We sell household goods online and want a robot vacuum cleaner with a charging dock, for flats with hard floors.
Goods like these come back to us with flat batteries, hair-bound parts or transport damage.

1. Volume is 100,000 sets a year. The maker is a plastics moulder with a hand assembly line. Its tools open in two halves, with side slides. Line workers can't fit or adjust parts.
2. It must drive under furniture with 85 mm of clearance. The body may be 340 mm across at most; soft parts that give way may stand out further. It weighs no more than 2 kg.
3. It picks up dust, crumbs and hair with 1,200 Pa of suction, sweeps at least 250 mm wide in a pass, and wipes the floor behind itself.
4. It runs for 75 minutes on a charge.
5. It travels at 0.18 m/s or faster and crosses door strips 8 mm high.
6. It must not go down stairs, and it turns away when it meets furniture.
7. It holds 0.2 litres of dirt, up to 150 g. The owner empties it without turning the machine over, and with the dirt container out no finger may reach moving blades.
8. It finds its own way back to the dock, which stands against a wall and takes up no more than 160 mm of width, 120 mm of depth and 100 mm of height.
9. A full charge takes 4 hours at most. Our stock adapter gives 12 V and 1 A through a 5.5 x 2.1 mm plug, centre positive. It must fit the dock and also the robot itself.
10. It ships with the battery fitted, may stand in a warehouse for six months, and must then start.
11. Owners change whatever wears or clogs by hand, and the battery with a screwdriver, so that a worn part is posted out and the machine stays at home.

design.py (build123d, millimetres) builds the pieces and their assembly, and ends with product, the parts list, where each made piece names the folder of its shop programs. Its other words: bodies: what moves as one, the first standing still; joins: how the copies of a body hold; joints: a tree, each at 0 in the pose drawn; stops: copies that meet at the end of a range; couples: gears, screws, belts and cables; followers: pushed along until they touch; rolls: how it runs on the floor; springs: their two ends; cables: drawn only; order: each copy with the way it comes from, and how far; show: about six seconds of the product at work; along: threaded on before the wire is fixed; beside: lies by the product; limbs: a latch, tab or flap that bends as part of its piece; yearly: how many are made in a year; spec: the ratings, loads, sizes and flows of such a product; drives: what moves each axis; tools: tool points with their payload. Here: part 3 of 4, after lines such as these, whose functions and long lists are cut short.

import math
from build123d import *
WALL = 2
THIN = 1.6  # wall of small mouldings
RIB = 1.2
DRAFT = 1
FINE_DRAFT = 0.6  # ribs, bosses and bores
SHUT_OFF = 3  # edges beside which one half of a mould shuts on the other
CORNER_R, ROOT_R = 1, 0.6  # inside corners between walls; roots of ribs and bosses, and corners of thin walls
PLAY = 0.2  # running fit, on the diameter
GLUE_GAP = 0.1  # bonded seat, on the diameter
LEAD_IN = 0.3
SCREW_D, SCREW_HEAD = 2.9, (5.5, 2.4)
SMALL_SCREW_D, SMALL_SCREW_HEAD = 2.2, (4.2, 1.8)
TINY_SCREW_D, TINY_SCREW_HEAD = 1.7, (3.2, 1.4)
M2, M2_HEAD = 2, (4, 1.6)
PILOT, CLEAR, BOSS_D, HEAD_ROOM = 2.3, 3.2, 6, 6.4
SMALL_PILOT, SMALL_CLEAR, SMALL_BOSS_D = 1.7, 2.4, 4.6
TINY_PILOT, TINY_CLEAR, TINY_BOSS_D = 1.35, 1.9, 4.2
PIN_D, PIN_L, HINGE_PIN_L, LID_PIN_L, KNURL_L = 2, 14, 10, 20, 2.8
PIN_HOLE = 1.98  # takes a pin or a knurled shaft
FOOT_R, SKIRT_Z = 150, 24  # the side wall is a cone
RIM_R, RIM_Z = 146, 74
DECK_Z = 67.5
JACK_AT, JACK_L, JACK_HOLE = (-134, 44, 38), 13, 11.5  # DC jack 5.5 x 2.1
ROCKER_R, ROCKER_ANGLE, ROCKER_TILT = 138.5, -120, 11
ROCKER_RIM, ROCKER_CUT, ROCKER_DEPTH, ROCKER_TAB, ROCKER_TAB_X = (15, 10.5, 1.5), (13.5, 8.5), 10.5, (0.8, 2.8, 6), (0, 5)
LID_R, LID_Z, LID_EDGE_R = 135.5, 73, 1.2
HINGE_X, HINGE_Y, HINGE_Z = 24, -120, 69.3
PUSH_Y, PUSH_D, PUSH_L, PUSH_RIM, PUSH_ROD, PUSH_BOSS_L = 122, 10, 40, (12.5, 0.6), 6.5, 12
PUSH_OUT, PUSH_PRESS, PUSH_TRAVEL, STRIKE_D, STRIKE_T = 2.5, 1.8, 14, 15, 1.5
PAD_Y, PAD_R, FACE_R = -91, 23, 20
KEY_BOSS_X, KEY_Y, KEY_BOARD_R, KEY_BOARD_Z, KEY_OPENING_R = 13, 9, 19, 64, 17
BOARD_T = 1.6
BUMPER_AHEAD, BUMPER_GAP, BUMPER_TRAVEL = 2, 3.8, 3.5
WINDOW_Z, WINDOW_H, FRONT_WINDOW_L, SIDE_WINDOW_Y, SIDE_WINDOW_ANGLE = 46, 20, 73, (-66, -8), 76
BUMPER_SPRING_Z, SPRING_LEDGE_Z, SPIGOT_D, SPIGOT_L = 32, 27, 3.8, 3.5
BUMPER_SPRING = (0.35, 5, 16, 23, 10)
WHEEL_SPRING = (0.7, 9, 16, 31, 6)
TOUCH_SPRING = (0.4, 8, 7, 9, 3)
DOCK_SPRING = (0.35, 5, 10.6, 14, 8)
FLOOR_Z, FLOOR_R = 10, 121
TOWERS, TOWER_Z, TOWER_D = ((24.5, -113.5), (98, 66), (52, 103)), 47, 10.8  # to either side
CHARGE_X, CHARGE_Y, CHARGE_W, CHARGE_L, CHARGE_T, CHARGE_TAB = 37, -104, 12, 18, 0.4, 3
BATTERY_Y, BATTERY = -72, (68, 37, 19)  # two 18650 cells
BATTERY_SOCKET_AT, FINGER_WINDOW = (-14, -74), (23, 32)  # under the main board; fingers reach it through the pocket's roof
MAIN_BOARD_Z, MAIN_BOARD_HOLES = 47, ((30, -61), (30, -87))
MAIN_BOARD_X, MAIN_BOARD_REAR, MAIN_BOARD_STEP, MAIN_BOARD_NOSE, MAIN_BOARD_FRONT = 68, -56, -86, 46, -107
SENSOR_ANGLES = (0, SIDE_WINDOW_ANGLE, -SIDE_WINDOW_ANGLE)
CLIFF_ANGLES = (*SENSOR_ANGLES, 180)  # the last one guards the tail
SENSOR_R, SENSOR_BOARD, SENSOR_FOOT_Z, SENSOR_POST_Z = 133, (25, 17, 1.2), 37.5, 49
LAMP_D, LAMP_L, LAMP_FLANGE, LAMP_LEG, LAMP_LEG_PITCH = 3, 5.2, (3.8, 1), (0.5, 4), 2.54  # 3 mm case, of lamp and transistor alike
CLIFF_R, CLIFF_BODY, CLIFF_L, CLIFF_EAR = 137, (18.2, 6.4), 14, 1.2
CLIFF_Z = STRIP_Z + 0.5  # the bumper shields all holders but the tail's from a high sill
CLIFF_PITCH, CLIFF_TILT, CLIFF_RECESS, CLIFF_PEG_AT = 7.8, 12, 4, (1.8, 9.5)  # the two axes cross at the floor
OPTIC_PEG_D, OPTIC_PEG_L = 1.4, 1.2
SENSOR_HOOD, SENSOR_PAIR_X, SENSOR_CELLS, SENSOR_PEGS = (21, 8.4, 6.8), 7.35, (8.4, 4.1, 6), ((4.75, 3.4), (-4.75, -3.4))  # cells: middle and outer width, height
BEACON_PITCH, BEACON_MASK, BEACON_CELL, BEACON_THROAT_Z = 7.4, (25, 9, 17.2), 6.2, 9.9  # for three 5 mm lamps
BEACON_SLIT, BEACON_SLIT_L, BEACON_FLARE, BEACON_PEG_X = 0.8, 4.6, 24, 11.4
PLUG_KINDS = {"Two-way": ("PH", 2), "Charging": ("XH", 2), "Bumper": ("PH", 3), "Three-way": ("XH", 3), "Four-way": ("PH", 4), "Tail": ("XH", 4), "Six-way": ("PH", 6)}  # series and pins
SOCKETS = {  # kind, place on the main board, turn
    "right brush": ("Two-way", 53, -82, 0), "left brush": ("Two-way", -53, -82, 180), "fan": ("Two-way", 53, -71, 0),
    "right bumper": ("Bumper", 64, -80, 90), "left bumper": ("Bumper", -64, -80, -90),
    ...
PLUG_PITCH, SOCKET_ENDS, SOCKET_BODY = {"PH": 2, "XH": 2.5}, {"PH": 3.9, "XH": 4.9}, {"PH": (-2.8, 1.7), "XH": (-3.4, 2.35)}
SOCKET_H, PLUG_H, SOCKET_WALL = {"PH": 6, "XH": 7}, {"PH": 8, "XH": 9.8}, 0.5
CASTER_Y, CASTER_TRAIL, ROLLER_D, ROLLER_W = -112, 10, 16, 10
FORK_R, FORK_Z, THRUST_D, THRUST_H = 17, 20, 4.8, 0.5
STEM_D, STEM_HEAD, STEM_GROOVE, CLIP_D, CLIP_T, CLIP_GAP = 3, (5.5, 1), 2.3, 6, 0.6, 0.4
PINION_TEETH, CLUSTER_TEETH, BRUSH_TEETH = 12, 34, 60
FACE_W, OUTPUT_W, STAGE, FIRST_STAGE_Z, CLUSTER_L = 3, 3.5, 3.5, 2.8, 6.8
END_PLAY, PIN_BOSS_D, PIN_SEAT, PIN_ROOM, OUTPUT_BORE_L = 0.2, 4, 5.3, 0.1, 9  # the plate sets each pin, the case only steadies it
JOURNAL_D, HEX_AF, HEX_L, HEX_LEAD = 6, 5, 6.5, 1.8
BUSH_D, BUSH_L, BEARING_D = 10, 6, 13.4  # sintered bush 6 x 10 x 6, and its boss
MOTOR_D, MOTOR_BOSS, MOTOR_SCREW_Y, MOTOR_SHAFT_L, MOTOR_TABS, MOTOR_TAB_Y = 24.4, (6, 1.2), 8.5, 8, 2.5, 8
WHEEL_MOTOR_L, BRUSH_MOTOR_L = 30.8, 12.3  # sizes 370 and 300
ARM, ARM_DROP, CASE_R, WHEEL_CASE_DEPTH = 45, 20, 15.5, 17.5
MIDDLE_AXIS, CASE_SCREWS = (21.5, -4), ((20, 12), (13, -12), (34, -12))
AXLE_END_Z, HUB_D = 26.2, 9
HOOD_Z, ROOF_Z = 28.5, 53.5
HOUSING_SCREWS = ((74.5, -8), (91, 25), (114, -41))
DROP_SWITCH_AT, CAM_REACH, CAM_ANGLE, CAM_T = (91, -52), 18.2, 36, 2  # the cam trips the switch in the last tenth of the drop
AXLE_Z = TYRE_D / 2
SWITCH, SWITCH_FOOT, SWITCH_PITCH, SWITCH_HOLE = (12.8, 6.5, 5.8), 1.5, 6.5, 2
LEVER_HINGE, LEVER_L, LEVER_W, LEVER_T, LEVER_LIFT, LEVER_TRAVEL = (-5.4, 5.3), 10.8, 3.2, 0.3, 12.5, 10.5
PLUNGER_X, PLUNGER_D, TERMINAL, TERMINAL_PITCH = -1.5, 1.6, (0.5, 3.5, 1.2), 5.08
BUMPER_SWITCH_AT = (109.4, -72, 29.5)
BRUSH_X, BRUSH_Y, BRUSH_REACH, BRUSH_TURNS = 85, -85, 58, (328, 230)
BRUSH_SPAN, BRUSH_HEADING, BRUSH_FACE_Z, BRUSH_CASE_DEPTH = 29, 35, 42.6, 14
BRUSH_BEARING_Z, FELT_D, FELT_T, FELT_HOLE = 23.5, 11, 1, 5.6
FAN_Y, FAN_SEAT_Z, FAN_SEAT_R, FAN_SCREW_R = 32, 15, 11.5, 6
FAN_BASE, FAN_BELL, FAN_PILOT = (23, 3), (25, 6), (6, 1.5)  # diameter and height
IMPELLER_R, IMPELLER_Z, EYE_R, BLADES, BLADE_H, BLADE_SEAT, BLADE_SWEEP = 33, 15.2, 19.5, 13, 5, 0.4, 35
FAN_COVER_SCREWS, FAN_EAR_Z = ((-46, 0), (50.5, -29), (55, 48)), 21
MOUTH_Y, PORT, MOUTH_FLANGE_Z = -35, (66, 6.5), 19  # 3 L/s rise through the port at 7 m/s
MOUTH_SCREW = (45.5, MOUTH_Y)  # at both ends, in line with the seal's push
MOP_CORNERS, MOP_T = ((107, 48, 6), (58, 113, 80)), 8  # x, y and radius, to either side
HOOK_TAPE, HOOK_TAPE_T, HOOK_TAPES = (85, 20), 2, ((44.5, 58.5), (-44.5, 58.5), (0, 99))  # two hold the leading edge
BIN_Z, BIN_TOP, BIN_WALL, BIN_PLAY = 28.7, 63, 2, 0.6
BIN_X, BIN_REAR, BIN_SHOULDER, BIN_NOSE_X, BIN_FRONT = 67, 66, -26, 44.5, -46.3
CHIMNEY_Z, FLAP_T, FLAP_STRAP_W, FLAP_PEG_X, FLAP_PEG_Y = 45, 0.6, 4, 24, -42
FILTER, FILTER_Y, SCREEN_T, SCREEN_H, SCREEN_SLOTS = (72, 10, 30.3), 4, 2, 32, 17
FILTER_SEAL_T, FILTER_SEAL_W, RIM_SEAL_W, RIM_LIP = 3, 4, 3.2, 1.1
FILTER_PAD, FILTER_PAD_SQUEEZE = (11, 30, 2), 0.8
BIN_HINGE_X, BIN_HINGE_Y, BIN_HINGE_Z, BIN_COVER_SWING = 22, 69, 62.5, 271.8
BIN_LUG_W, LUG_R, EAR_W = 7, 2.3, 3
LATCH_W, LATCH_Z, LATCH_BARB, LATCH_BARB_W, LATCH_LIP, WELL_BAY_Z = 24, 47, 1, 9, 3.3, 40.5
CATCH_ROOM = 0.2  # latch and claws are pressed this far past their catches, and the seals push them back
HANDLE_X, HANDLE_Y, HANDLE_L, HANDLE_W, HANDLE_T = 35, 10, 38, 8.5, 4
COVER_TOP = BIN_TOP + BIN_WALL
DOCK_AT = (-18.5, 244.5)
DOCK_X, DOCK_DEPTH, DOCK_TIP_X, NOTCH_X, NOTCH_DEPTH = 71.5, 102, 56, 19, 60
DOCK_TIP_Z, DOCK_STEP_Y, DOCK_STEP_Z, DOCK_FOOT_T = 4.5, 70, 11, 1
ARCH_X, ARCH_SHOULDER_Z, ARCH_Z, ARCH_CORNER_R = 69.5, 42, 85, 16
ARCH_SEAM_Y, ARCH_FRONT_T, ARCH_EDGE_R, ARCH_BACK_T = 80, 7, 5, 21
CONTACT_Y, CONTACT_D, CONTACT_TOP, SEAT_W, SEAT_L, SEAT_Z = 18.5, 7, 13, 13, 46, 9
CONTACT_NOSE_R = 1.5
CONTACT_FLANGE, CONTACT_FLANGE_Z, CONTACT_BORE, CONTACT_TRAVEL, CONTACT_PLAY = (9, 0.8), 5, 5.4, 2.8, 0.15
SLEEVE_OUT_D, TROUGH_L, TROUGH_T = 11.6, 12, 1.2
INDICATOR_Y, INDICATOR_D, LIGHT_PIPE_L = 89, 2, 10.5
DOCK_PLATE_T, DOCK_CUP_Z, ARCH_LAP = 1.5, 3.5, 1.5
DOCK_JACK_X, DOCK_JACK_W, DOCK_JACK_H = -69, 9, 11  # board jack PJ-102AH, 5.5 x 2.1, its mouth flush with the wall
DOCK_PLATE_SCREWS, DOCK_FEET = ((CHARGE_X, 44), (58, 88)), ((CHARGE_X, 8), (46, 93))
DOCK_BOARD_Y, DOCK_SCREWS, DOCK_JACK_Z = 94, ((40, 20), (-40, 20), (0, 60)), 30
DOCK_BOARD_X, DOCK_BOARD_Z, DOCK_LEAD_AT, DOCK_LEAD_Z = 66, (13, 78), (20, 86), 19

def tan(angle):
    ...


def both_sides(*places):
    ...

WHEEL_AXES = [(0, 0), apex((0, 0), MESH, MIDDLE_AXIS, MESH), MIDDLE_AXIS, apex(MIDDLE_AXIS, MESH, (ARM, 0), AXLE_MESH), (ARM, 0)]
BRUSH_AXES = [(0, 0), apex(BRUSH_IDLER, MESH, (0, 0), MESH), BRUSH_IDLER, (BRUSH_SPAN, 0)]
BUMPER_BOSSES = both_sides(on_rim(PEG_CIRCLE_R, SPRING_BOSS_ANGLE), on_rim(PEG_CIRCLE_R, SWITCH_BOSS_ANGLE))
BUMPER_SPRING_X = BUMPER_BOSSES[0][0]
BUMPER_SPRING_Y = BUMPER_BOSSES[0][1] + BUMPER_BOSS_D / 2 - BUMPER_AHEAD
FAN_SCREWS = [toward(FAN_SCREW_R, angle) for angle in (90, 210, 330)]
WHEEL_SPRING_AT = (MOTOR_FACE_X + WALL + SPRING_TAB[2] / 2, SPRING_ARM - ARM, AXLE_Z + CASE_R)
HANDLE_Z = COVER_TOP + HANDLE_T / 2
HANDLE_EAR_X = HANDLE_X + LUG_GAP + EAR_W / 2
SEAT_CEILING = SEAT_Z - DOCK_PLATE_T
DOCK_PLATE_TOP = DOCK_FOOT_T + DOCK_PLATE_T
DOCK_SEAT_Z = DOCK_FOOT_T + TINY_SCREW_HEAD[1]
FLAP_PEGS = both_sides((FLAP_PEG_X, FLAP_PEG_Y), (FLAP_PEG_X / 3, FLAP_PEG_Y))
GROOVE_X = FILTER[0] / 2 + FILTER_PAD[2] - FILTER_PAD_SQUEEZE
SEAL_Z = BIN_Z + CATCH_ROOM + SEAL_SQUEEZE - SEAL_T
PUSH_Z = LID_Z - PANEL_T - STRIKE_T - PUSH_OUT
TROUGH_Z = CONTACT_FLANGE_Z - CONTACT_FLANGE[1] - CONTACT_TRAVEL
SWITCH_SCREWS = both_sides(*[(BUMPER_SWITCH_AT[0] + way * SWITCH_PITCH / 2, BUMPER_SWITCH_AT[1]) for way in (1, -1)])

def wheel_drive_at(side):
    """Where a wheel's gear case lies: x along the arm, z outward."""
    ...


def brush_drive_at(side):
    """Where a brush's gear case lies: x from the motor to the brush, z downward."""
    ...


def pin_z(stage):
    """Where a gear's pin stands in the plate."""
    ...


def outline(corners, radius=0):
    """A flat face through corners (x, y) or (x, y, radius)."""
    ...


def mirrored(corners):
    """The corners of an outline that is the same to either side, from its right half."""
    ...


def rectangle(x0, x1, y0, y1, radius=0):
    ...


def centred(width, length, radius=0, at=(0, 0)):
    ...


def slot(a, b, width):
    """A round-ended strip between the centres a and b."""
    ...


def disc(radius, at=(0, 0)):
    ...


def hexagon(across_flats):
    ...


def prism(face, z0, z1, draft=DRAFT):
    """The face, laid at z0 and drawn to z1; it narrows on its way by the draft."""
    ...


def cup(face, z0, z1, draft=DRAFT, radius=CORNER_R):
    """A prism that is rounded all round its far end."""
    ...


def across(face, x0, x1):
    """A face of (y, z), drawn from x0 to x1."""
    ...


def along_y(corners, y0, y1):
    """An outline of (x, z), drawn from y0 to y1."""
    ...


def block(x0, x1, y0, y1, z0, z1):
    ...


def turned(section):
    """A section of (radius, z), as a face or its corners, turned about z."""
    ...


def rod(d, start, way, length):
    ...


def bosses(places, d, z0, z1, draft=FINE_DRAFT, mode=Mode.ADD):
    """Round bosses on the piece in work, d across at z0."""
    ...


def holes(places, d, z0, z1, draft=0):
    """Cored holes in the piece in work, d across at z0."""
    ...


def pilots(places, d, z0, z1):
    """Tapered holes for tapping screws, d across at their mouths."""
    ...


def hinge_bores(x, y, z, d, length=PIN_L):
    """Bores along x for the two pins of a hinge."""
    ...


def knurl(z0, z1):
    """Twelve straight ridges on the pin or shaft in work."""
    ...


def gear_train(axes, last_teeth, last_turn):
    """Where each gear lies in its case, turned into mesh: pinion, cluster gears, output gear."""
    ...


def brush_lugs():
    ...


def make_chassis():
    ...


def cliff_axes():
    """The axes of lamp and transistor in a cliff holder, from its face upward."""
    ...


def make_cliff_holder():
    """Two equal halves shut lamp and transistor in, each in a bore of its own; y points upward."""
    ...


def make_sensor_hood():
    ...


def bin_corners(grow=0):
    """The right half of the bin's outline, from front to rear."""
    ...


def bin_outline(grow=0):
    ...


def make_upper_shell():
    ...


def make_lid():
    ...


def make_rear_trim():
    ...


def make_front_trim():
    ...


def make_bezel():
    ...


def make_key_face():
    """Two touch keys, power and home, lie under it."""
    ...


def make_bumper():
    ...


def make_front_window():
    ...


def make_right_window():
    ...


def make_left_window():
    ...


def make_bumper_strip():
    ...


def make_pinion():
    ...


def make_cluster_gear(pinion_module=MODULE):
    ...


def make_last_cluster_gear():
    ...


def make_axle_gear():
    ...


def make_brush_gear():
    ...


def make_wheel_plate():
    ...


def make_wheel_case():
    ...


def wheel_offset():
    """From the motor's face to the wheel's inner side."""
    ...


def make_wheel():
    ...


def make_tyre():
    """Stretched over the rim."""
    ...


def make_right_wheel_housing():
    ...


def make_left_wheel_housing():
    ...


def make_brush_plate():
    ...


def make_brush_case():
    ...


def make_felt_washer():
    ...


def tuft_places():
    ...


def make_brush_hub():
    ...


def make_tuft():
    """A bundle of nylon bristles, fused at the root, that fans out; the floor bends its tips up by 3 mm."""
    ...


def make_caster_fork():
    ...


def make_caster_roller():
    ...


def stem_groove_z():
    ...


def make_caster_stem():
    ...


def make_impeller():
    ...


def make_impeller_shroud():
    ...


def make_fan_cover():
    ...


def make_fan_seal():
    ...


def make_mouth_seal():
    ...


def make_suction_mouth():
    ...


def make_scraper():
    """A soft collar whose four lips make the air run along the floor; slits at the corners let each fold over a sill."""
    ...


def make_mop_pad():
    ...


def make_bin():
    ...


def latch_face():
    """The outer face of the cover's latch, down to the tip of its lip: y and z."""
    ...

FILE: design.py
def make_bin_cover():
    """It swings right round, onto the bin's rear wall."""
    lug = outline([(BIN_REAR - 1, COVER_TOP), (BIN_REAR - 1, BIN_TOP), (BIN_HINGE_Y - LUG_R - 0.05, BIN_TOP), (BIN_HINGE_Y - LUG_R, BIN_HINGE_Z - LUG_R, LUG_R - 0.05), (BIN_HINGE_Y + LUG_R, BIN_HINGE_Z - LUG_R, LUG_R - 0.05), (BIN_HINGE_Y + LUG_R, COVER_TOP, LUG_R)])
    ear = outline([(HANDLE_Y - 4, COVER_TOP), (HANDLE_Y + 4, COVER_TOP), (HANDLE_Y + 2, HANDLE_Z + LUG_R, 2), (HANDLE_Y - 2, HANDLE_Z + LUG_R, 2)])
    arm_y, seal_inset, (tip_y, tip_z) = BIN_FRONT - LEAD_IN, RIM_LIP + RIM_SEAL_W + 0.4, latch_face()[-1]
    latch = outline([*latch_face(), (tip_y + 0.1, tip_z - 0.8), (tip_y + 1, tip_z - 0.8), (arm_y - 0.1, LATCH_Z - 2.3), (arm_y + 0.1, BIN_TOP)])
    with BuildPart() as cover:
        add(prism(bin_outline(), BIN_TOP, COVER_TOP))
        lip = prism(bin_outline(-seal_inset), BIN_TOP, BIN_TOP - 2, 3) - prism(bin_outline(-seal_inset - RIB), BIN_TOP, BIN_TOP - 2, -3)
        add(lip & block(-FOOT_R, FOOT_R, -FOOT_R, BIN_REAR - 12, 0, RIM_Z))
        add([across(lug, x - BIN_LUG_W / 2, x + BIN_LUG_W / 2) for x, _ in both_sides((BIN_HINGE_X, 0))])
        add(hinge_bores(BIN_HINGE_X, BIN_HINGE_Y, BIN_HINGE_Z, PIN_D + PLAY), mode=Mode.SUBTRACT)
        add([across(ear, x - EAR_W, x + EAR_W) & prism(centred(EAR_W, 20, at=(x, HANDLE_Y)), COVER_TOP, RIM_Z, FINE_DRAFT) for x, _ in both_sides((HANDLE_EAR_X, 0))])
        add(hinge_bores(HANDLE_EAR_X, HANDLE_Y, HANDLE_Z, PIN_HOLE), mode=Mode.SUBTRACT)
        add(prism(rectangle(-LATCH_W / 2, LATCH_W / 2, arm_y - RIB - 0.1, BIN_FRONT + 1), BIN_TOP, COVER_TOP))
        add(across(latch, -LATCH_W, LATCH_W) & prism(centred(LATCH_W, 20, at=(0, arm_y)), BIN_TOP, BIN_Z, SHUT_OFF))  # a fingertip under its lip wedges it off the barb
        add(block(-LATCH_BARB_W / 2 - 0.5, LATCH_BARB_W / 2 + 0.5, arm_y - 3, arm_y + 0.2, LATCH_Z - CATCH_ROOM, BIN_TOP - 0.5), mode=Mode.SUBTRACT)
    return cover.part


def make_bin_handle():
    """A bail; the square ends of its legs stop it upright, and a fingertip gets under its bevel."""
    r, inner = HANDLE_T / 2, HANDLE_X - HANDLE_W
    with BuildPart() as handle:
        bail = [(inner, -r), (HANDLE_X, -r), (HANDLE_X, HANDLE_L, 22), (-HANDLE_X, HANDLE_L, 22), (-HANDLE_X, -r), (-inner, -r), (-inner, HANDLE_L - HANDLE_W, 22 - HANDLE_W), (inner, HANDLE_L - HANDLE_W, 22 - HANDLE_W)]
        add([prism(outline(bail), 0, z) for z in (r, -r)])
        add(across(rectangle(-2 * r, 0, -2 * r, 0) - disc(r - 0.04), -HANDLE_X, HANDLE_X), mode=Mode.SUBTRACT)
        add(across(outline([(HANDLE_L, -0.2), (HANDLE_L - 3, -r), (HANDLE_L, -r)]), -10, 10), mode=Mode.SUBTRACT)
        add(rod(PIN_D + PLAY, (-HANDLE_X, 0, 0), (1, 0, 0), 2 * HANDLE_X), mode=Mode.SUBTRACT)
    return handle.part


def make_inlet_flap():
    """Suction lifts it on four straps, which shut it when the fan stops."""
    with BuildPart() as flap:
        add(prism(rectangle(-PORT[0] / 2 - 1, PORT[0] / 2 + 1, FLAP_PEG_Y + 2, MOUTH_Y + PORT[1] / 2 + THIN, 1.5), 0, FLAP_T, 0))
        add([prism(centred(FLAP_STRAP_W, 6, 1, (x, y + 1)), 0, FLAP_T, 0) for x, y in FLAP_PEGS])
        bosses(FLAP_PEGS, PIN_D + 0.3, 0, -3, 0)
    return flap.part


def filter_seal_corners():
    """The seal's outline, round the bin's rim, and its openings over the dust chamber and the clean one."""
    x, half, edge = GROOVE_X + BIN_WALL / 2, FILTER_SEAL_W / 2, RIM_LIP + 0.1
    inside = bin_corners(-edge - RIM_SEAL_W)
    rear = inside[-1][1]
    return [mirrored(corners) for corners in (bin_corners(-edge), [*inside, (x + half, rear, 1), (x + half, FILTER_Y - half, 2)], [(x - half, FILTER_Y + half, 1), (x - half, rear, 1)])]


def make_filter_seal():
    rim, dust, clean = map(outline, filter_seal_corners())
    with BuildPart() as seal:
        add(prism(rim, 0, FILTER_SEAL_T, 0))
        add([prism(opening, 0, FILTER_SEAL_T, 0) for opening in (dust, clean)], mode=Mode.SUBTRACT)
    return seal.part


def make_filter_pad():
    """One in each groove; they seal the filter's ends, and keep it and the screen in the upturned bin."""
    width, height, thick = FILTER_PAD
    with BuildPart() as pad:
        add(prism(centred(width, height, 1), 0, thick, 0))
    return pad.part


def make_screen():
    width, height = FILTER[0], SCREEN_H
    pitch = (width - 8) / SCREEN_SLOTS
    with BuildPart() as screen:
        add(prism(centred(width, height), 0, SCREEN_T, 0))
        with GridLocations(pitch, height / 2 - 1.5, SCREEN_SLOTS, 2):
            add(prism(centred(pitch - RIB, height / 2 - 3, 0.5), 0, SCREEN_T, 0), mode=Mode.SUBTRACT)
    return screen.part


# Dock. The arch's pieces have x across, y upward and z toward the robot, from their seam.

def dock_outline(inset=0):
    corners = mirrored([(NOTCH_X, NOTCH_DEPTH, NOTCH_X - 0.5), (NOTCH_X, 0, 14), (DOCK_TIP_X, 0, 22), (DOCK_X, DOCK_STEP_Y + 4, 40), (DOCK_X, DOCK_DEPTH, 4)])
    shape = outline(corners)
    return Face(shape.outer_wire().offset_2d(-inset)) if inset else shape


def dock_ramp(drop=0):
    """All that lies under the base's top."""
    tip, step = DOCK_TIP_Z - drop, DOCK_STEP_Z - drop
    lead = 10 * (step - tip) / DOCK_STEP_Y
    return across(outline([(-10, -5), (DOCK_DEPTH + 10, -5), (DOCK_DEPTH + 10, step), (DOCK_STEP_Y, step, 50), (-10, tip - lead)]), -FOOT_R, FOOT_R)


def contact_seats(inset=0):
    return [slot((x, CONTACT_Y), (x, CONTACT_Y + SEAT_L - SEAT_W), SEAT_W - 2 * inset) for x, _ in both_sides((CHARGE_X, 0))]


def dock_hollow():
    hollow = prism(dock_outline(THIN), DOCK_FOOT_T, DOCK_STEP_Z, 2) & dock_ramp(THIN)
    return hollow.fillet(THIN / 2, top_rim(hollow))


def make_dock_base():
    screws, pins = both_sides(*DOCK_PLATE_SCREWS), both_sides((CHARGE_X, CONTACT_Y))
    with BuildPart() as base:
        add(prism(dock_outline(), DOCK_FOOT_T, DOCK_STEP_Z + 1, 2) & dock_ramp())
        fillet(top_rim(base.part), 1.8)
        add([prism(seat, DOCK_TIP_Z, SEAT_Z, 5) for seat in contact_seats()])
        add(dock_hollow(), mode=Mode.SUBTRACT)
        add([prism(seat, DOCK_PLATE_TOP, SEAT_CEILING, 2) for seat in contact_seats(DOCK_PLATE_T)], mode=Mode.SUBTRACT)
        bosses(pins, SLEEVE_OUT_D, SEAT_CEILING, DOCK_PLATE_TOP)  # a sleeve guides each pin and its flange
        holes(pins, CONTACT_D + CONTACT_PLAY, CONTACT_FLANGE_Z, SEAT_Z)
        holes(pins, CONTACT_FLANGE[0] + CONTACT_PLAY, DOCK_PLATE_TOP, CONTACT_FLANGE_Z)
        add([prism(rectangle(x - 1, x + 1, y, y + SLEEVE_OUT_D), DOCK_PLATE_TOP, CONTACT_FLANGE_Z + 0.6, FINE_DRAFT) for x, y in pins], mode=Mode.SUBTRACT)  # for the leads
        for (x, y), ceiling in zip(screws, (SEAT_CEILING, SEAT_CEILING, DOCK_STEP_Z - THIN, DOCK_STEP_Z - THIN)):
            bosses([(x, y)], TINY_BOSS_D, ceiling, DOCK_CUP_Z)
        pilots(screws, TINY_PILOT, DOCK_CUP_Z, SEAT_Z - 1)
        holes([DOCK_LEAD_AT], 6, DOCK_CUP_Z, DOCK_STEP_Z)
        for x, z in DOCK_SCREWS[:2]:  # lugs for the arch and its board
            lug = prism(rectangle(x - 5, x + 5, DOCK_BOARD_Y - 0.1, DOCK_BOARD_Y + WALL + 0.1), DOCK_STEP_Z, z + 4.5, FINE_DRAFT)
            add(lug - rod(CLEAR, (x, DOCK_BOARD_Y - 1, z), (0, 1, 0), 2 * WALL))
    return base.part


def top_rim(part):
    """The edges between a low piece's top and its sides."""
    tops = part.faces().filter_by(lambda face: face.normal_at().Z > 0.9)
    return [edge for face in tops for edge in face.edges() if sum(edge in other.edges() for other in tops) == 1]


def arch_outline(inset=0, foot=0):
    x, shoulder, crown = ARCH_X, ARCH_SHOULDER_Z, ARCH_Z
    radius = (x**2 + (crown - shoulder) ** 2) / (2 * (crown - shoulder))
    x, r = x - inset, radius - inset
    corner = crown - radius + math.sqrt(r**2 - x**2)
    with BuildSketch() as arch:
        with BuildLine():
            ThreePointArc((x, corner), (0, crown - inset), (-x, corner))
            Polyline((-x, corner), (-x, foot), (x, foot), (x, corner))
        make_face()
        fillet(arch.vertices().group_by(Axis.Y)[-1], ARCH_CORNER_R - inset)
    return arch.face()


def arch_foot():
    """All that lies below the base's top; the faces that stand on it have draft away from the seam."""
    lift = ARCH_BACK_T * tan(FINE_DRAFT)
    return across(outline([(-FOOT_R, -ARCH_BACK_T), (DOCK_STEP_Z + lift, -ARCH_BACK_T), (DOCK_STEP_Z, 0), (DOCK_STEP_Z + lift, ARCH_BACK_T), (-FOOT_R, ARCH_BACK_T)]), -FOOT_R, FOOT_R)


def dock_cup_ends():
    """How far forward each screw's cup reaches: to the lugs, and to the board."""
    board = ARCH_SEAM_Y - DOCK_BOARD_Y
    return board - WALL, board - WALL, board


def arch_room():
    """The inside of the housing, open at its foot."""
    return cup(arch_outline(WALL, -5), 0, WALL - ARCH_BACK_T, SHUT_OFF) + prism(arch_outline(RIB, -5), 0, -ARCH_LAP - 0.1, 0)


def make_dock_housing():
    back = -ARCH_BACK_T
    with BuildPart() as housing:
        add(prism(arch_outline(), 0, back, 1.5))
        fillet(housing.edges().group_by(Axis.Z)[0], WALL)
        add(arch_room(), mode=Mode.SUBTRACT)
        for place, end in zip(DOCK_SCREWS, dock_cup_ends()):
            bosses([place], HEAD_ROOM + 3.4, back + WALL, end, DRAFT)
            holes([place], HEAD_ROOM, back, end - WALL, DRAFT)
            holes([place], CLEAR, back, end)
        add(arch_foot(), mode=Mode.SUBTRACT)
        add(rod(INDICATOR_D + GLUE_GAP, (0, ARCH_Z - 5, ARCH_SEAM_Y - INDICATOR_Y), (0, 1, 0), 10), mode=Mode.SUBTRACT)
        add(dock_jack_notch(), mode=Mode.SUBTRACT)
    return housing.part


def dock_jack_notch():
    """The jack stands in it; it is open to the seam, so that the housing slides on."""
    half = DOCK_JACK_W / 2 + 0.2
    return prism(rectangle(DOCK_JACK_X - 3, DOCK_JACK_X + 4, DOCK_JACK_Z - half, DOCK_JACK_Z + half), dock_board_face() - 0.2, 0, -SHUT_OFF)


def dock_board_face():
    return ARCH_SEAM_Y - DOCK_BOARD_Y + BOARD_T


def make_beacon_mask():
    """A slit gives the middle beacon a lane of 6 degrees to each side; the outer two shine outward only, through horns."""
    (width, height, mouth_z), throat_z = BEACON_MASK, BEACON_THROAT_Z
    inner, outer = BEACON_PITCH - BEACON_SLIT / 2, BEACON_PITCH + BEACON_SLIT / 2
    flare = along_y([(inner, throat_z), (outer, throat_z), (outer + (mouth_z - throat_z) * tan(BEACON_FLARE), mouth_z), (inner - 0.1, mouth_z)], -height, height)
    with BuildPart() as mask:
        add(prism(centred(width, height, 0.6), mouth_z, 0, FINE_DRAFT))
        with GridLocations(BEACON_PITCH, 0, 3, 1):
            add(cup(centred(BEACON_CELL, BEACON_CELL, CORNER_R), 0, throat_z, FINE_DRAFT, ROOT_R), mode=Mode.SUBTRACT)
        add(prism(centred(BEACON_SLIT, BEACON_SLIT_L), throat_z, mouth_z, -FINE_DRAFT), mode=Mode.SUBTRACT)
        add([Rot(0, 0, turn) * (flare & prism(centred(width, BEACON_SLIT_L), throat_z, mouth_z, -FINE_DRAFT)) for turn in (0, 180)], mode=Mode.SUBTRACT)
        with GridLocations(BEACON_PITCH, 0, 2, 1):  # cored out between slit and horns
            add(cup(centred(BEACON_PITCH - BEACON_SLIT - 2 * RIB - 0.2, BEACON_CELL, CORNER_R), mouth_z, throat_z + RIB, FINE_DRAFT, ROOT_R), mode=Mode.SUBTRACT)
        bosses(both_sides((BEACON_PEG_X, 0)), OPTIC_PEG_D, 0, -OPTIC_PEG_L)
    return mask.part


def dock_front_room():
    return cup(arch_outline(2 * RIB, -5), -ARCH_LAP, ARCH_FRONT_T - WALL, SHUT_OFF, ARCH_EDGE_R - WALL)


def make_dock_front():
    board = dock_board_face()
    with BuildPart() as front:
        add(prism(arch_outline(), 0, ARCH_FRONT_T, 2))
        fillet(front.edges().group_by(Axis.Z)[-1], ARCH_EDGE_R)
        add(prism(arch_outline(RIB + 0.05), 0, -ARCH_LAP, 0))
        add(dock_jack_notch() & block(-FOOT_R, 0, 0, ARCH_Z, board, board + DOCK_JACK_H + 0.2), mode=Mode.SUBTRACT)
        add(dock_front_room(), mode=Mode.SUBTRACT)
        bosses(DOCK_SCREWS, BOSS_D, ARCH_FRONT_T - WALL, board)
        pilots(DOCK_SCREWS, PILOT, board, ARCH_FRONT_T - WALL)
        add(arch_foot(), mode=Mode.SUBTRACT)
    return front.part


def dock_troughs(grow=0):
    """Each pin's flange and lead sink into a trough of the plate."""
    return [slot((x, y), (x, y + TROUGH_L), CONTACT_FLANGE[0] + 2 * (CONTACT_PLAY + grow)) for x, y in both_sides((CHARGE_X, CONTACT_Y))]


def make_dock_plate():
    screws = both_sides(*DOCK_PLATE_SCREWS)
    with BuildPart() as plate:
        add(prism(dock_outline(THIN + 0.2), DOCK_FOOT_T, DOCK_PLATE_TOP, 0))
        add([prism(trough, DOCK_FOOT_T, TROUGH_Z - TROUGH_T) for trough in dock_troughs(RIB)])
        add([prism(trough, TROUGH_Z, DOCK_PLATE_TOP, -DRAFT) for trough in dock_troughs()], mode=Mode.SUBTRACT)
        bosses(screws, TINY_SCREW_HEAD[0] + 3.4, DOCK_PLATE_TOP, DOCK_CUP_Z, DRAFT)
        holes(screws, TINY_SCREW_HEAD[0] + 0.6, DOCK_FOOT_T, DOCK_SEAT_Z, DRAFT)
        holes(screws, TINY_CLEAR, DOCK_FOOT_T, DOCK_CUP_Z)
        bosses(both_sides((CHARGE_X, CONTACT_Y)), DOCK_SPRING[1] - 2 * DOCK_SPRING[0] - PLAY, TROUGH_Z, TROUGH_Z + 2, DRAFT)
    return plate.part


def dock_contact_section():
    (flange_d, flange_t), top = CONTACT_FLANGE, CONTACT_TOP - CONTACT_FLANGE_Z
    return [(0, top - 1), (CONTACT_BORE / 2, top - 1), (CONTACT_BORE / 2, -flange_t), (flange_d / 2, -flange_t), (flange_d / 2, 0), (CONTACT_D / 2, 0), (CONTACT_D / 2, top, CONTACT_NOSE_R), (0, top)]


def make_dock_contact():
    with BuildPart() as contact:
        add(turned(dock_contact_section()))
    return contact.part


# Boards and springs

def main_board_corners():
    return mirrored([(MAIN_BOARD_NOSE, MAIN_BOARD_FRONT), (MAIN_BOARD_NOSE, MAIN_BOARD_STEP), (MAIN_BOARD_X, MAIN_BOARD_STEP), (MAIN_BOARD_X, MAIN_BOARD_REAR)])


def dock_board_corners():
    low, high = DOCK_BOARD_Z
    return mirrored([(DOCK_BOARD_X, low), (DOCK_BOARD_X, ARCH_SHOULDER_Z - 4), (16, high)])


def make_board(shape, thickness, screws=(), d=CLEAR, pegs=()):
    with BuildPart() as board:
        add(prism(shape, 0, thickness, 0))
        for places, size in ((screws, d), (pegs, OPTIC_PEG_D + GLUE_GAP)):
            if places:
                holes(places, size, 0, thickness)
    return board.part


def make_main_board():
    return make_board(outline(main_board_corners(), 2), BOARD_T, both_sides(*MAIN_BOARD_HOLES))


def make_key_board():
    return make_board(disc(KEY_BOARD_R), BOARD_T, both_sides((KEY_BOSS_X, 0)), SMALL_CLEAR)


def make_sensor_board():
    return make_board(centred(*SENSOR_BOARD[:2]), SENSOR_BOARD[2], pegs=SENSOR_PEGS)


def make_dock_board():
    return make_board(outline(dock_board_corners(), 2), BOARD_T, DOCK_SCREWS, pegs=both_sides((BEACON_PEG_X, WINDOW_Z)))


def make_spring(sizes):
    wire, outside, fitted, _, _ = sizes
    with BuildPart() as spring:
        add(prism(disc(outside / 2) - disc(outside / 2 - wire), 0, fitted, 0))
    return spring.part


def make_bumper_spring():
    return make_spring(BUMPER_SPRING)


def make_wheel_spring():
    return make_spring(WHEEL_SPRING)


def make_touch_spring():
    return make_spring(TOUCH_SPRING)


def make_dock_spring():
    return make_spring(DOCK_SPRING)


# Bought parts

def make_screw(d, length, head, pointed=True):
    """Pan head with a cross recess."""
    r, (head_d, head_h) = d / 2, head
    tip_r, tip_l = (0.2 * r, 0.8 * d) if pointed else (0.75 * r, 0.12 * d)
    with BuildPart() as screw:
        add(turned([(0, -length), (tip_r, -length), (r, tip_l - length), (r, 0), (head_d / 2, 0), (head_d / 2, head_h, 0.55 * head_h), (0, head_h)]))
        add([prism(centred(*size), head_h, 0.45 * head_h, 0) for size in ((0.55 * head_d, 0.25 * d), (0.25 * d, 0.55 * head_d))], mode=Mode.SUBTRACT)
    return screw.part


def make_pin(length):
    r = PIN_D / 2
    with BuildPart() as pin:
        add(turned([(0, 0), (r - 0.2, 0), (r, 0.2), (r, length - 0.2), (r - 0.2, length), (0, length)]))
    return pin.part


def make_hinge_pin(length):
    """Its outer end is knurled, and bites into the ear."""
    with BuildPart() as pin:
        add(make_pin(length))
        knurl(length - KNURL_L, length - 0.3)
    return pin.part


def make_bush():
    with BuildPart() as bush:
        add(prism(disc(BUSH_D / 2) - disc(JOURNAL_D / 2), 0, BUSH_L, 0))
        chamfer(bush.edges().filter_by(GeomType.CIRCLE), LEAD_IN)
    return bush.part


def make_light_pipe():
    """Its slanted end turns the lamp's light upward."""
    with BuildPart() as pipe:
        add(rod(INDICATOR_D, (0, 0, 0), (0, 0, -1), LIGHT_PIPE_L))
        add(across(outline([(-INDICATOR_D, INDICATOR_D - LIGHT_PIPE_L + 1.1), (INDICATOR_D, -INDICATOR_D - LIGHT_PIPE_L + 1.1), (-INDICATOR_D, -INDICATOR_D - LIGHT_PIPE_L + 1.1)]), -INDICATOR_D, INDICATOR_D), mode=Mode.SUBTRACT)
    return pipe.part


def make_hook_tape():
    with BuildPart() as tape:
        add(prism(centred(*HOOK_TAPE, 3), 0, -HOOK_TAPE_T, 0))
    return tape.part


def make_clip():
    with BuildPart() as clip:
        add(prism(disc(CLIP_D / 2) - disc(STEM_GROOVE / 2) - rectangle(0, CLIP_D, -0.95, 0.95), 0, CLIP_T, 0))
    return clip.part


def make_motor(length):
    boss_d, boss_h = MOTOR_BOSS
    r = MOTOR_D / 2
    with BuildPart() as motor:
        add(turned([(0, -length - 1.2), (boss_d / 2, -length - 1.2), (boss_d / 2, -length), (r - 0.5, -length), (r - 0.5, 2.5 - length), (r, 2.5 - length), (r, 0, 0.9), (boss_d / 2, 0), (boss_d / 2, boss_h), (0, boss_h)]))
        holes([(0, 0)], PIN_D + 0.04, boss_h, -2.2)
        holes([(0, MOTOR_SCREW_Y), (0, -MOTOR_SCREW_Y)], M2, 0, -3)
        add([prism(centred(2.4, 0.4, at=(0, way * MOTOR_TAB_Y)), -length, -length - MOTOR_TABS, 0) for way in (1, -1)])
    return motor.part


def make_motor_shaft():
    with BuildPart() as shaft:
        bosses([(0, 0)], PIN_D, -2.1, MOTOR_SHAFT_L, 0)
        chamfer(shaft.edges().group_by(Axis.Z)[-1], 0.2)
        knurl(FIRST_STAGE_Z, FIRST_STAGE_Z + FACE_W)
    return shaft.part


def make_fan_stator():
    (base_d, base_h), (bell_d, bell_h) = FAN_BASE, FAN_BELL
    with BuildPart() as stator:
        bosses([(0, 0)], base_d, 0, base_h, 0)
        bosses([(0, 0)], FAN_PILOT[0], 0, -FAN_PILOT[1], 0)
        bosses([(0, 0)], bell_d - 5, base_h, base_h + bell_h - 1, 0)
        holes([(0, 0)], 3.04, 1, base_h + bell_h)
        holes(FAN_SCREWS, M2, 0, base_h)
    return stator.part


def make_fan_rotor():
    (_, base_h), (bell_d, bell_h) = FAN_BASE, FAN_BELL
    low, top, r = base_h + 0.5, base_h + 0.5 + bell_h, bell_d / 2
    with BuildPart() as rotor:
        add(turned([(0, 1.05), (1.5, 1.05), (1.5, top - 1), (r - 2.2, top - 1), (r - 2.2, low), (r, low), (r, top, 0.8), (0, top)]))
    return rotor.part


def make_switch_case():
    length, height, thick = SWITCH
    top = height - SWITCH_FOOT
    body = rectangle(-length / 2, length / 2, -SWITCH_FOOT, top)
    with BuildPart() as case:
        add(prism(body, 0, thick, 0))
        chamfer(case.edges().filter_by(Axis.Z), 0.4)
        holes(both_sides((SWITCH_PITCH / 2, 0)), SWITCH_HOLE, 0, thick)
        add(block(PLUNGER_X - 1.25, PLUNGER_X + 1.25, top - 2.8, top, thick / 2 - 0.85, thick / 2 + 0.85), mode=Mode.SUBTRACT)  # the plunger's guide
        holes([LEVER_HINGE], 1.3, thick / 2 - 1.7, thick / 2 + 1.7)
        add(prism(body - centred(length - 0.4, height - 0.4, at=(0, top - height / 2)), thick - 1.2, thick - 1.05, 0), mode=Mode.SUBTRACT)  # joint of case and cover
    return case.part


def make_switch_lever():
    middle, foot = SWITCH[2] / 2, SWITCH[1] - SWITCH_FOOT - 1
    under = LEVER_HINGE[1] + (PLUNGER_X - LEVER_HINGE[0]) * tan(LEVER_LIFT)
    with BuildPart() as lever:
        with Locations(Pos(*LEVER_HINGE, middle) * Rot(0, 0, LEVER_LIFT)):
            Cylinder(0.6, LEVER_W)
            Box(LEVER_L, LEVER_T, LEVER_W, align=(Align.MIN, Align.CENTER, Align.CENTER))
        add(rod(PLUNGER_D, (PLUNGER_X, foot, middle), (0, 1, 0), under - 0.1 - foot))
    return lever.part


def make_switch_terminals():
    thick, length, width = TERMINAL
    with BuildPart() as terminals:
        with Locations([(k * TERMINAL_PITCH, -SWITCH_FOOT - length / 2, SWITCH[2] / 2) for k in (-1, 0, 1)]):
            Box(thick, length, width)
    return terminals.part


def socket_outline(kind, inset=0):
    series, pins = PLUG_KINDS[kind]
    half, (front, rear) = ((pins - 1) * PLUG_PITCH[series] + SOCKET_ENDS[series]) / 2, SOCKET_BODY[series]
    return rectangle(inset - half, half - inset, front + inset, rear - inset)


def plug_key(kind, play=0):
    series, pins = PLUG_KINDS[kind]
    half, rear, high = (pins - 1) * PLUG_PITCH[series] / 2 - 0.5 + play, SOCKET_BODY[series][1], SOCKET_H[series]
    return block(-half, half, rear - SOCKET_WALL, rear, high / 2 - play, high)


def make_socket(kind):
    high = SOCKET_H[PLUG_KINDS[kind][0]]
    with BuildPart() as socket:
        add(prism(socket_outline(kind), 0, high, 0))
        add([prism(socket_outline(kind, SOCKET_WALL), RIB, high, 0), plug_key(kind, 0.1)], mode=Mode.SUBTRACT)
    return socket.part


def make_plug(kind):
    series, _ = PLUG_KINDS[kind]
    mouth, top = SOCKET_H[series], PLUG_H[series]
    with BuildPart() as plug:
        add([prism(socket_outline(kind, SOCKET_WALL - 0.015), RIB, mouth, 0), prism(socket_outline(kind), mouth, top, 0), plug_key(kind)])
    return plug.part


def make_lamp():
    """The 3 mm case of an infrared lamp or a phototransistor, with its legs cropped."""
    r, (flange_d, flange_t), (leg_d, leg_l) = LAMP_D / 2, LAMP_FLANGE, LAMP_LEG
    with BuildPart() as lamp:
        add(turned([(0, 0), (flange_d / 2, 0), (flange_d / 2, flange_t), (r, flange_t), (r, LAMP_L, r - 0.1), (0, LAMP_L)]))
        bosses(both_sides((LAMP_LEG_PITCH / 2, 0)), leg_d, 0, -leg_l, 0)
    return lamp.part


def make_rocker_housing():
    (_, _, rim), (length, width), (thick, tab_w, tab_l) = ROCKER_RIM, ROCKER_CUT, ROCKER_TAB
    end = length / 2 - 0.2
    with BuildPart() as housing:
        add(prism(centred(*ROCKER_RIM[:2], 1), 0, rim, 0))
        chamfer(housing.edges().group_by(Axis.Z)[-1], 0.5)
        add(prism(centred(length - 0.3, width - 0.3), 0, -ROCKER_DEPTH, 0))
        wedge = along_y([(end, -0.8), (end + 0.75, -2.4), (end, -0.65 * ROCKER_DEPTH)], -0.22 * width, 0.22 * width)  # snaps behind the flange
        add([Rot(0, 0, turn) * wedge for turn in (0, 180)])
        add(prism(centred(length - 2.3, width - 1.7), -4, rim, 0), mode=Mode.SUBTRACT)
        add(rod(1.3, (0, 0.4 - width / 2, rim / 2), (0, 1, 0), width - 0.8), mode=Mode.SUBTRACT)
        add([prism(centred(thick, tab_w, at=(x, 0)), -ROCKER_DEPTH, -ROCKER_DEPTH - tab_l, 0) for x in ROCKER_TAB_X])
    return housing.part


def make_rocker():
    """Drawn off."""
    (length, width), pivot = ROCKER_CUT, ROCKER_RIM[2] / 2
    r, top = length / 2 - 1.3, pivot + 0.3
    face = [(0, top), *mirrored([(r, top + r * tan(ROCKER_TILT)), (r, -2)])]
    with BuildPart() as rocker:
        with Locations(Pos(0, 0, pivot) * Rot(0, -ROCKER_TILT, 0)):
            add(along_y(face, 1 - width / 2, width / 2 - 1) & rod(2 * r, (0, -width, 0), (0, 1, 0), 2 * width))
            add(rod(1.2, (0, 0.45 - width / 2, 0), (0, 1, 0), width - 0.9))
    return rocker.part

def make_push_latch():
    (rim_d, rim_h), r, bore = PUSH_RIM, PUSH_D / 2 - 0.15, PUSH_ROD / 2 + 0.1
    with BuildPart() as barrel:
        add(turned([(0, -PUSH_L), (r - 0.8, -PUSH_L), (r, 0.8 - PUSH_L), (r, 0), (rim_d / 2, 0), (rim_d / 2, rim_h), (bore, rim_h), (bore, 2 - PUSH_L), (0, 2 - PUSH_L)]))
        with PolarLocations(r, 8):  # ribs that grip the bore, as crushed in it
            add(prism(centred(0.38, 0.8), -2, -2 - 0.6 * PUSH_L, 0))
    return barrel.part


def make_push_latch_plunger():
    with BuildPart() as plunger:
        bosses([(0, 0)], PUSH_ROD, PUSH_OUT, PUSH_OUT - 2 * PUSH_TRAVEL, 0)
        chamfer(plunger.edges().group_by(Axis.Z)[-1], 0.4)
    return plunger.part


def make_push_latch_strike():
    with BuildPart() as strike:
        bosses([(0, 0)], STRIKE_D, PUSH_OUT, PUSH_OUT + STRIKE_T, 0)
    return strike.part


def make_battery():
    length, width, height = BATTERY
    with BuildPart() as battery:
        add(across(rectangle(-width / 2, width / 2, 0, height, 9), -length / 2, length / 2))
    return battery.part


def make_filter():
    width, depth, height = FILTER
    pleats, frame = 16, 2
    step = (width - 2 * frame) / (2 * pleats)
    ridge = [(frame - width / 2 + k * step, (depth / 2 - 1.5) * (-1) ** k) for k in range(2 * pleats + 1)]
    with BuildPart() as element:
        add(prism(centred(width, depth), 0, height, 0))
        add(block(frame - width / 2, width / 2 - frame, -depth, depth, frame, height - frame), mode=Mode.SUBTRACT)
        add(prism(outline([(x, y + 1) for x, y in ridge] + [(x, y - 1) for x, y in reversed(ridge)]), frame, height - frame, 0))
    return element.part


def make_jack():
    """Panel socket 5.5 x 2.1 with an M8 x 1 thread."""
    with BuildPart() as jack:
        add(turned([(0, -JACK_L), (3.25, -JACK_L), (3.25, -8), (4, -8), (4, 0), (5, 0), (5, 2), (2.9, 2), (2.9, -7.5), (1, -7.5), (1, 1), (0, 1)]))
    return jack.part


def make_jack_nut():
    with BuildPart() as nut:
        add(prism(hexagon(13) - disc(4), 0, 4, 0) & turned([(0, 0), (6.5, 0), (7.6, 0.8), (7.6, 3.2), (6.5, 4), (0, 4)]))
    return nut.part


def make_foot():
    with BuildPart() as foot:
        add(turned([(0, 0), (4, 0), (3.35, -DOCK_FOOT_T), (0, -DOCK_FOOT_T)]))
    return foot.part


# Places. Of each pair, the first copy lies at +x.

SIDES = (1, -1)
UPRIGHT, INVERTED = Rot(0, 0, 0), Rot(180, 0, 0)
ALONG_X, TO_FRONT, TO_REAR = Rot(0, 90, 0), Rot(90, 0, 0), Rot(-90, 0, 0)
WHEEL_DRIVES = [wheel_drive_at(side) for side in SIDES]
BRUSH_DRIVES = [brush_drive_at(side) for side in SIDES]
BRUSHES = [Pos(side * BRUSH_X, BRUSH_Y) * Rot(0, 0, turn) for side, turn in zip(SIDES, BRUSH_TURNS)]
WHEEL_TRAINS = [[drive * place for place in gear_train(WHEEL_AXES, CLUSTER_TEETH, 0)] for drive in WHEEL_DRIVES]
BRUSH_TRAINS = [[drive * place for place in gear_train(BRUSH_AXES, BRUSH_TEETH, 90 - side * (90 - BRUSH_HEADING) - turn)] for drive, side, turn in zip(BRUSH_DRIVES, SIDES, BRUSH_TURNS)]
WHEELS = [drive * Pos(ARM, 0, wheel_offset()) for drive in WHEEL_DRIVES]
BUMPER = Pos(0, -BUMPER_AHEAD)
FAN = Pos(0, FAN_Y)
CASTER = Pos(0, CASTER_Y)
DOCK = Pos(*DOCK_AT)
ARCH = DOCK * Pos(0, ARCH_SEAM_Y) * TO_FRONT
SENSORS = [Rot(0, 0, angle) * Pos(0, -SENSOR_R, SENSOR_FOOT_Z + SENSOR_BOARD[1] / 2) * TO_FRONT for angle in SENSOR_ANGLES]
CLIFFS = [Rot(0, 0, angle) * Pos(0, -CLIFF_R, CLIFF_Z) * TO_FRONT for angle in CLIFF_ANGLES]
CLIFF_SENSORS, CLIFF_LAMPS = ([cliff * axis * Pos(0, 0, CLIFF_RECESS + LAMP_L) * INVERTED for cliff in CLIFFS] for axis in cliff_axes())
BATTERY_SOCKET = Pos(*BATTERY_SOCKET_AT, MAIN_BOARD_Z) * INVERTED
PUSH_LATCH = Pos(0, PUSH_Y, PUSH_Z)
FILTER_PADS = [Pos(side * GROOVE_X, FILTER_Y - SCREEN_T / 2, BIN_Z + BIN_WALL) * Rot(0, side * FINE_DRAFT, 0) * Rot(0, 0, -side * 90) * Pos(0, 0, FILTER_PAD[1] / 2 + 0.1) * TO_FRONT for side in SIDES]
JACK = Pos(*JACK_AT) * Rot(0, -90, 0)
BUMPER_SWITCHES = [Location(Plane((side * BUMPER_SWITCH_AT[0], BUMPER_SWITCH_AT[1], BUMPER_SWITCH_AT[2] + (SWITCH[2] if side > 0 else 0)), x_dir=(side, 0, 0), z_dir=(0, 0, -side))) for side in SIDES]
DROP_SWITCHES = [Location(Plane((x - SWITCH[2] / 2, y, ROOF_Z - SWITCH_FOOT), x_dir=(0, -1, 0), z_dir=(1, 0, 0))) for x, y in both_sides(DROP_SWITCH_AT)]
CONTACTS = [DOCK * Pos(*place) for place in both_sides((CHARGE_X, CONTACT_Y))]


def at(places, z, turn=UPRIGHT):
    return [Pos(*place[:2], z) * turn for place in places]


def socket_at(name):
    _, x, y, turn = SOCKETS[name]
    return Pos(x, y, MAIN_BOARD_Z + BOARD_T) * Rot(0, 0, turn)


def sockets_of(kind):
    return [socket_at(name) for name, (own, *_) in SOCKETS.items() if own == kind]


def pins_along_x(x, y, z, length=HINGE_PIN_L):
    return [Pos(side * (x - length / 2), y, z) * Rot(0, side * 90, 0) for side in SIDES]


def gear_pins(drives, axes):
    return [drive * Pos(*axis, pin_z(stage)) for drive in drives for stage, axis in enumerate(axes[1:])]


if __name__ == "__main__":
    screw, long_screw = (make_screw(SCREW_D, length, SCREW_HEAD) for length in (9.5, 13))
    case_screw, key_screw = (make_screw(SMALL_SCREW_D, length, SMALL_SCREW_HEAD) for length in (9.5, 6.5))
    switch_screw, plate_screw = (make_screw(TINY_SCREW_D, length, TINY_SCREW_HEAD) for length in (9.5, 5))
    short_screw = make_screw(M2, 4, M2_HEAD, pointed=False)
    gear_pin, hinge_pin, long_hinge_pin, bush = make_pin(PIN_L), make_hinge_pin(HINGE_PIN_L), make_hinge_pin(PIN_L), make_bush()
    pinion, cluster_gear, motor_shaft, lamp = make_pinion(), make_cluster_gear(), make_motor_shaft(), make_lamp()
    switch_case, switch_lever, switch_terminals = make_switch_case(), make_switch_lever(), make_switch_terminals()

    def each(places, piece):
        return [place * piece for place in places]

    assembly = Compound(children=[
        make_chassis(),  # Chassis-1
        make_upper_shell(),  # Upper shell-1
        *each(at(both_sides(*TOWERS), TOWER_Z - WALL, INVERTED), screw),  # Shell screw
        make_lid(),  # Lid-1
        *each(pins_along_x(HINGE_X, HINGE_Y, HINGE_Z, LID_PIN_L), make_hinge_pin(LID_PIN_L)),  # Lid pin
        PUSH_LATCH * make_push_latch(),  # Push latch-1
        PUSH_LATCH * make_push_latch_plunger(),  # Push latch plunger-1
        PUSH_LATCH * make_push_latch_strike(),  # Push latch strike-1
        make_rear_trim(),  # Rear trim-1
        Pos(0, PAD_Y, DECK_Z) * make_bezel(),  # Bezel-1
        Pos(0, PAD_Y, LID_Z - WALL) * make_key_face(),  # Key face-1
        Pos(0, PAD_Y, KEY_BOARD_Z - BOARD_T) * make_key_board(),  # Key board-1
        *each(at([(0, PAD_Y + KEY_Y), (0, PAD_Y - KEY_Y)], KEY_BOARD_Z), make_touch_spring()),  # Touch spring
        *each(at(both_sides((KEY_BOSS_X, PAD_Y)), KEY_BOARD_Z - BOARD_T, INVERTED), key_screw),  # Key screw

        BUMPER * make_bumper(),  # Bumper-1
        BUMPER * make_front_trim(),  # Front trim-1
        BUMPER * make_front_window(),  # Front window-1
        BUMPER * make_right_window(),  # Right window-1
        BUMPER * make_left_window(),  # Left window-1
        BUMPER * make_bumper_strip(),  # Bumper strip-1
        *each([BUMPER * place for place in at(BUMPER_BOSSES, SKIRT_Z - WALL, INVERTED)], screw),  # Strip screw
        *each(at(both_sides((BUMPER_SPRING_X, BUMPER_SPRING_Y)), BUMPER_SPRING_Z, TO_REAR), make_bumper_spring()),  # Bumper spring
        *each(BUMPER_SWITCHES, switch_case),  # Bumper switch
        *each(BUMPER_SWITCHES, switch_lever),  # Bumper switch lever
        *each(BUMPER_SWITCHES, switch_terminals),  # Bumper switch terminals
        *each(at(SWITCH_SCREWS, BUMPER_SWITCH_AT[2] + SWITCH[2]), switch_screw),  # Switch screw
        *each(SENSORS, make_sensor_board()),  # Sensor board
        *each([board * Pos(0, 0, SENSOR_BOARD[2]) for board in SENSORS], make_sensor_hood()),  # Sensor hood
        *each([cliff * Rot(0, turn, 0) for cliff in CLIFFS for turn in (0, 180)], make_cliff_holder()),  # Cliff holder
        *each(CLIFF_LAMPS, lamp),  # Cliff lamp
        *each(CLIFF_SENSORS, lamp),  # Cliff sensor

        *each(WHEEL_DRIVES, make_wheel_plate()),  # Wheel plate
        *each(WHEEL_DRIVES, make_wheel_case()),  # Wheel case
        *each([drive * place for drive in WHEEL_DRIVES for place in at(CASE_SCREWS, 0, INVERTED)], case_screw),  # Case screw
        *each(WHEEL_DRIVES, make_motor(WHEEL_MOTOR_L)),  # Wheel motor
        *each(WHEEL_DRIVES, motor_shaft),  # Wheel motor shaft
        *each(BRUSH_DRIVES, make_motor(BRUSH_MOTOR_L)),  # Brush motor
        *each(BRUSH_DRIVES, motor_shaft),  # Brush motor shaft
        *each([drive * Pos(0, way * MOTOR_SCREW_Y, WALL) for drive in WHEEL_DRIVES + BRUSH_DRIVES for way in SIDES], short_screw),  # Motor screw
        *each([train[0] for train in WHEEL_TRAINS + BRUSH_TRAINS], pinion),  # Pinion
        *each([place for train in WHEEL_TRAINS + BRUSH_TRAINS for place in train[1:3]], cluster_gear),  # Cluster gear
        *each([train[3] for train in WHEEL_TRAINS], make_last_cluster_gear()),  # Last cluster gear
        *each(gear_pins(WHEEL_DRIVES, WHEEL_AXES) + gear_pins(BRUSH_DRIVES, BRUSH_AXES), gear_pin),  # Gear pin
        *each([drive * Pos(ARM, 0, AXLE_END_Z - END_PLAY - BUSH_L) for drive in WHEEL_DRIVES], bush),  # Wheel bush
        *each([train[-1] for train in WHEEL_TRAINS], make_axle_gear()),  # Axle gear
        *each(WHEELS, make_wheel()),  # Wheel
        *each(WHEELS, make_tyre()),  # Tyre
        *each([drive * Pos(ARM, 0, AXLE_END_Z + HEX_L + THIN) for drive in WHEEL_DRIVES], case_screw),  # Wheel screw
        *each([Pos(*place) for place in both_sides(WHEEL_SPRING_AT)], make_wheel_spring()),  # Wheel spring
        make_right_wheel_housing(),  # Right wheel housing-1
        make_left_wheel_housing(),  # Left wheel housing-1
        *each(at(both_sides(*HOUSING_SCREWS), AXLE_Z + WALL), screw),  # Housing screw
        *each(DROP_SWITCHES, switch_case),  # Drop switch
        *each(DROP_SWITCHES, switch_lever),  # Drop switch lever
        *each(DROP_SWITCHES, switch_terminals),  # Drop switch terminals

        *each(BRUSH_DRIVES, make_brush_plate()),  # Brush plate
        *each(BRUSH_DRIVES, make_brush_case()),  # Brush case
        *each(at(brush_lugs(), BRUSH_FACE_Z), long_screw),  # Brush drive screw
        *each([drive * Pos(BRUSH_SPAN, 0, BRUSH_BEARING_Z - BUSH_L) for drive in BRUSH_DRIVES], bush),  # Brush bush
        *each([train[-1] for train in BRUSH_TRAINS], make_brush_gear()),  # Brush gear
        *each([drive * Pos(BRUSH_SPAN, 0, BRUSH_BEARING_Z) for drive in BRUSH_DRIVES], make_felt_washer()),  # Felt washer
        *each(BRUSHES, make_brush_hub()),  # Brush hub
        *each([brush * place for brush in BRUSHES for place in tuft_places()], make_tuft()),  # Bristle tuft

        CASTER * make_caster_fork(),  # Caster fork-1
        CASTER * Pos(0, 0, FORK_Z) * make_caster_stem(),  # Caster stem-1
        CASTER * Pos(0, 0, FORK_Z + stem_groove_z()) * make_clip(),  # Caster clip-1
        CASTER * Pos(0, CASTER_TRAIL, ROLLER_D / 2) * ALONG_X * make_caster_roller(),  # Caster roller-1
        CASTER * Pos(-PIN_L / 2, CASTER_TRAIL, ROLLER_D / 2) * ALONG_X * long_hinge_pin,  # Caster axle-1

        FAN * Pos(0, 0, FAN_SEAT_Z) * make_fan_stator(),  # Fan motor-1
        FAN * Pos(0, 0, FAN_SEAT_Z) * make_fan_rotor(),  # Fan rotor-1
        *each([FAN * place for place in at(FAN_SCREWS, FAN_SEAT_Z - WALL, INVERTED)], short_screw),  # Fan screw
        FAN * make_impeller(),  # Impeller-1
        FAN * Pos(0, 0, IMPELLER_Z + RIB + BLADE_H) * make_impeller_shroud(),  # Impeller shroud-1
        FAN * make_fan_cover(),  # Fan cover-1
        *each([FAN * place for place in at(FAN_COVER_SCREWS, FAN_EAR_Z + WALL)], screw),  # Cover screw
        FAN * Pos(0, 0, SEAL_Z) * make_fan_seal(),  # Fan seal-1
        Pos(0, MOUTH_Y) * make_suction_mouth(),  # Suction mouth-1
        *each(at(both_sides(MOUTH_SCREW), MOUTH_FLANGE_Z + WALL), screw),  # Mouth screw
        Pos(0, MOUTH_Y) * make_scraper(),  # Scraper-1
        Pos(0, MOUTH_Y, SEAL_Z) * make_mouth_seal(),  # Mouth seal-1

        *each(at(HOOK_TAPES, FLOOR_Z), make_hook_tape()),  # Hook tape
        Pos(0, 0, FLOOR_Z - HOOK_TAPE_T - MOP_T) * make_mop_pad(),  # Mop pad-1

        make_bin(),  # Bin-1
        make_bin_cover(),  # Bin cover-1
        *each(pins_along_x(BIN_HINGE_X, BIN_HINGE_Y, BIN_HINGE_Z, PIN_L), long_hinge_pin),  # Bin pin
        Pos(0, HANDLE_Y, HANDLE_Z) * Rot(0, 0, 180) * make_bin_handle(),  # Bin handle-1
        *each(pins_along_x(HANDLE_EAR_X + (EAR_W - HINGE_PIN_L) / 2, HANDLE_Y, HANDLE_Z), hinge_pin),  # Handle pin
        Pos(0, 0, CHIMNEY_Z) * make_inlet_flap(),  # Inlet flap-1
        Pos(0, FILTER_Y - FILTER[1] / 2, BIN_Z + BIN_WALL + SCREEN_H / 2) * TO_FRONT * make_screen(),  # Screen-1
        Pos(0, FILTER_Y, BIN_Z + BIN_WALL) * make_filter(),  # Filter-1
        Pos(0, 0, BIN_TOP - FILTER_SEAL_T) * make_filter_seal(),  # Filter seal-1
        *each(FILTER_PADS, make_filter_pad()),  # Filter pad

        Pos(0, 0, MAIN_BOARD_Z) * make_main_board(),  # Main board-1
        *each(at(both_sides(*MAIN_BOARD_HOLES), MAIN_BOARD_Z + BOARD_T), screw),  # Board screw
        *each(sockets_of("Two-way"), make_socket("Two-way")),  # Two-way socket
        *each(sockets_of("Two-way"), make_plug("Two-way")),  # Two-way plug
        *each(sockets_of("Charging"), make_socket("Charging")),  # Charging socket
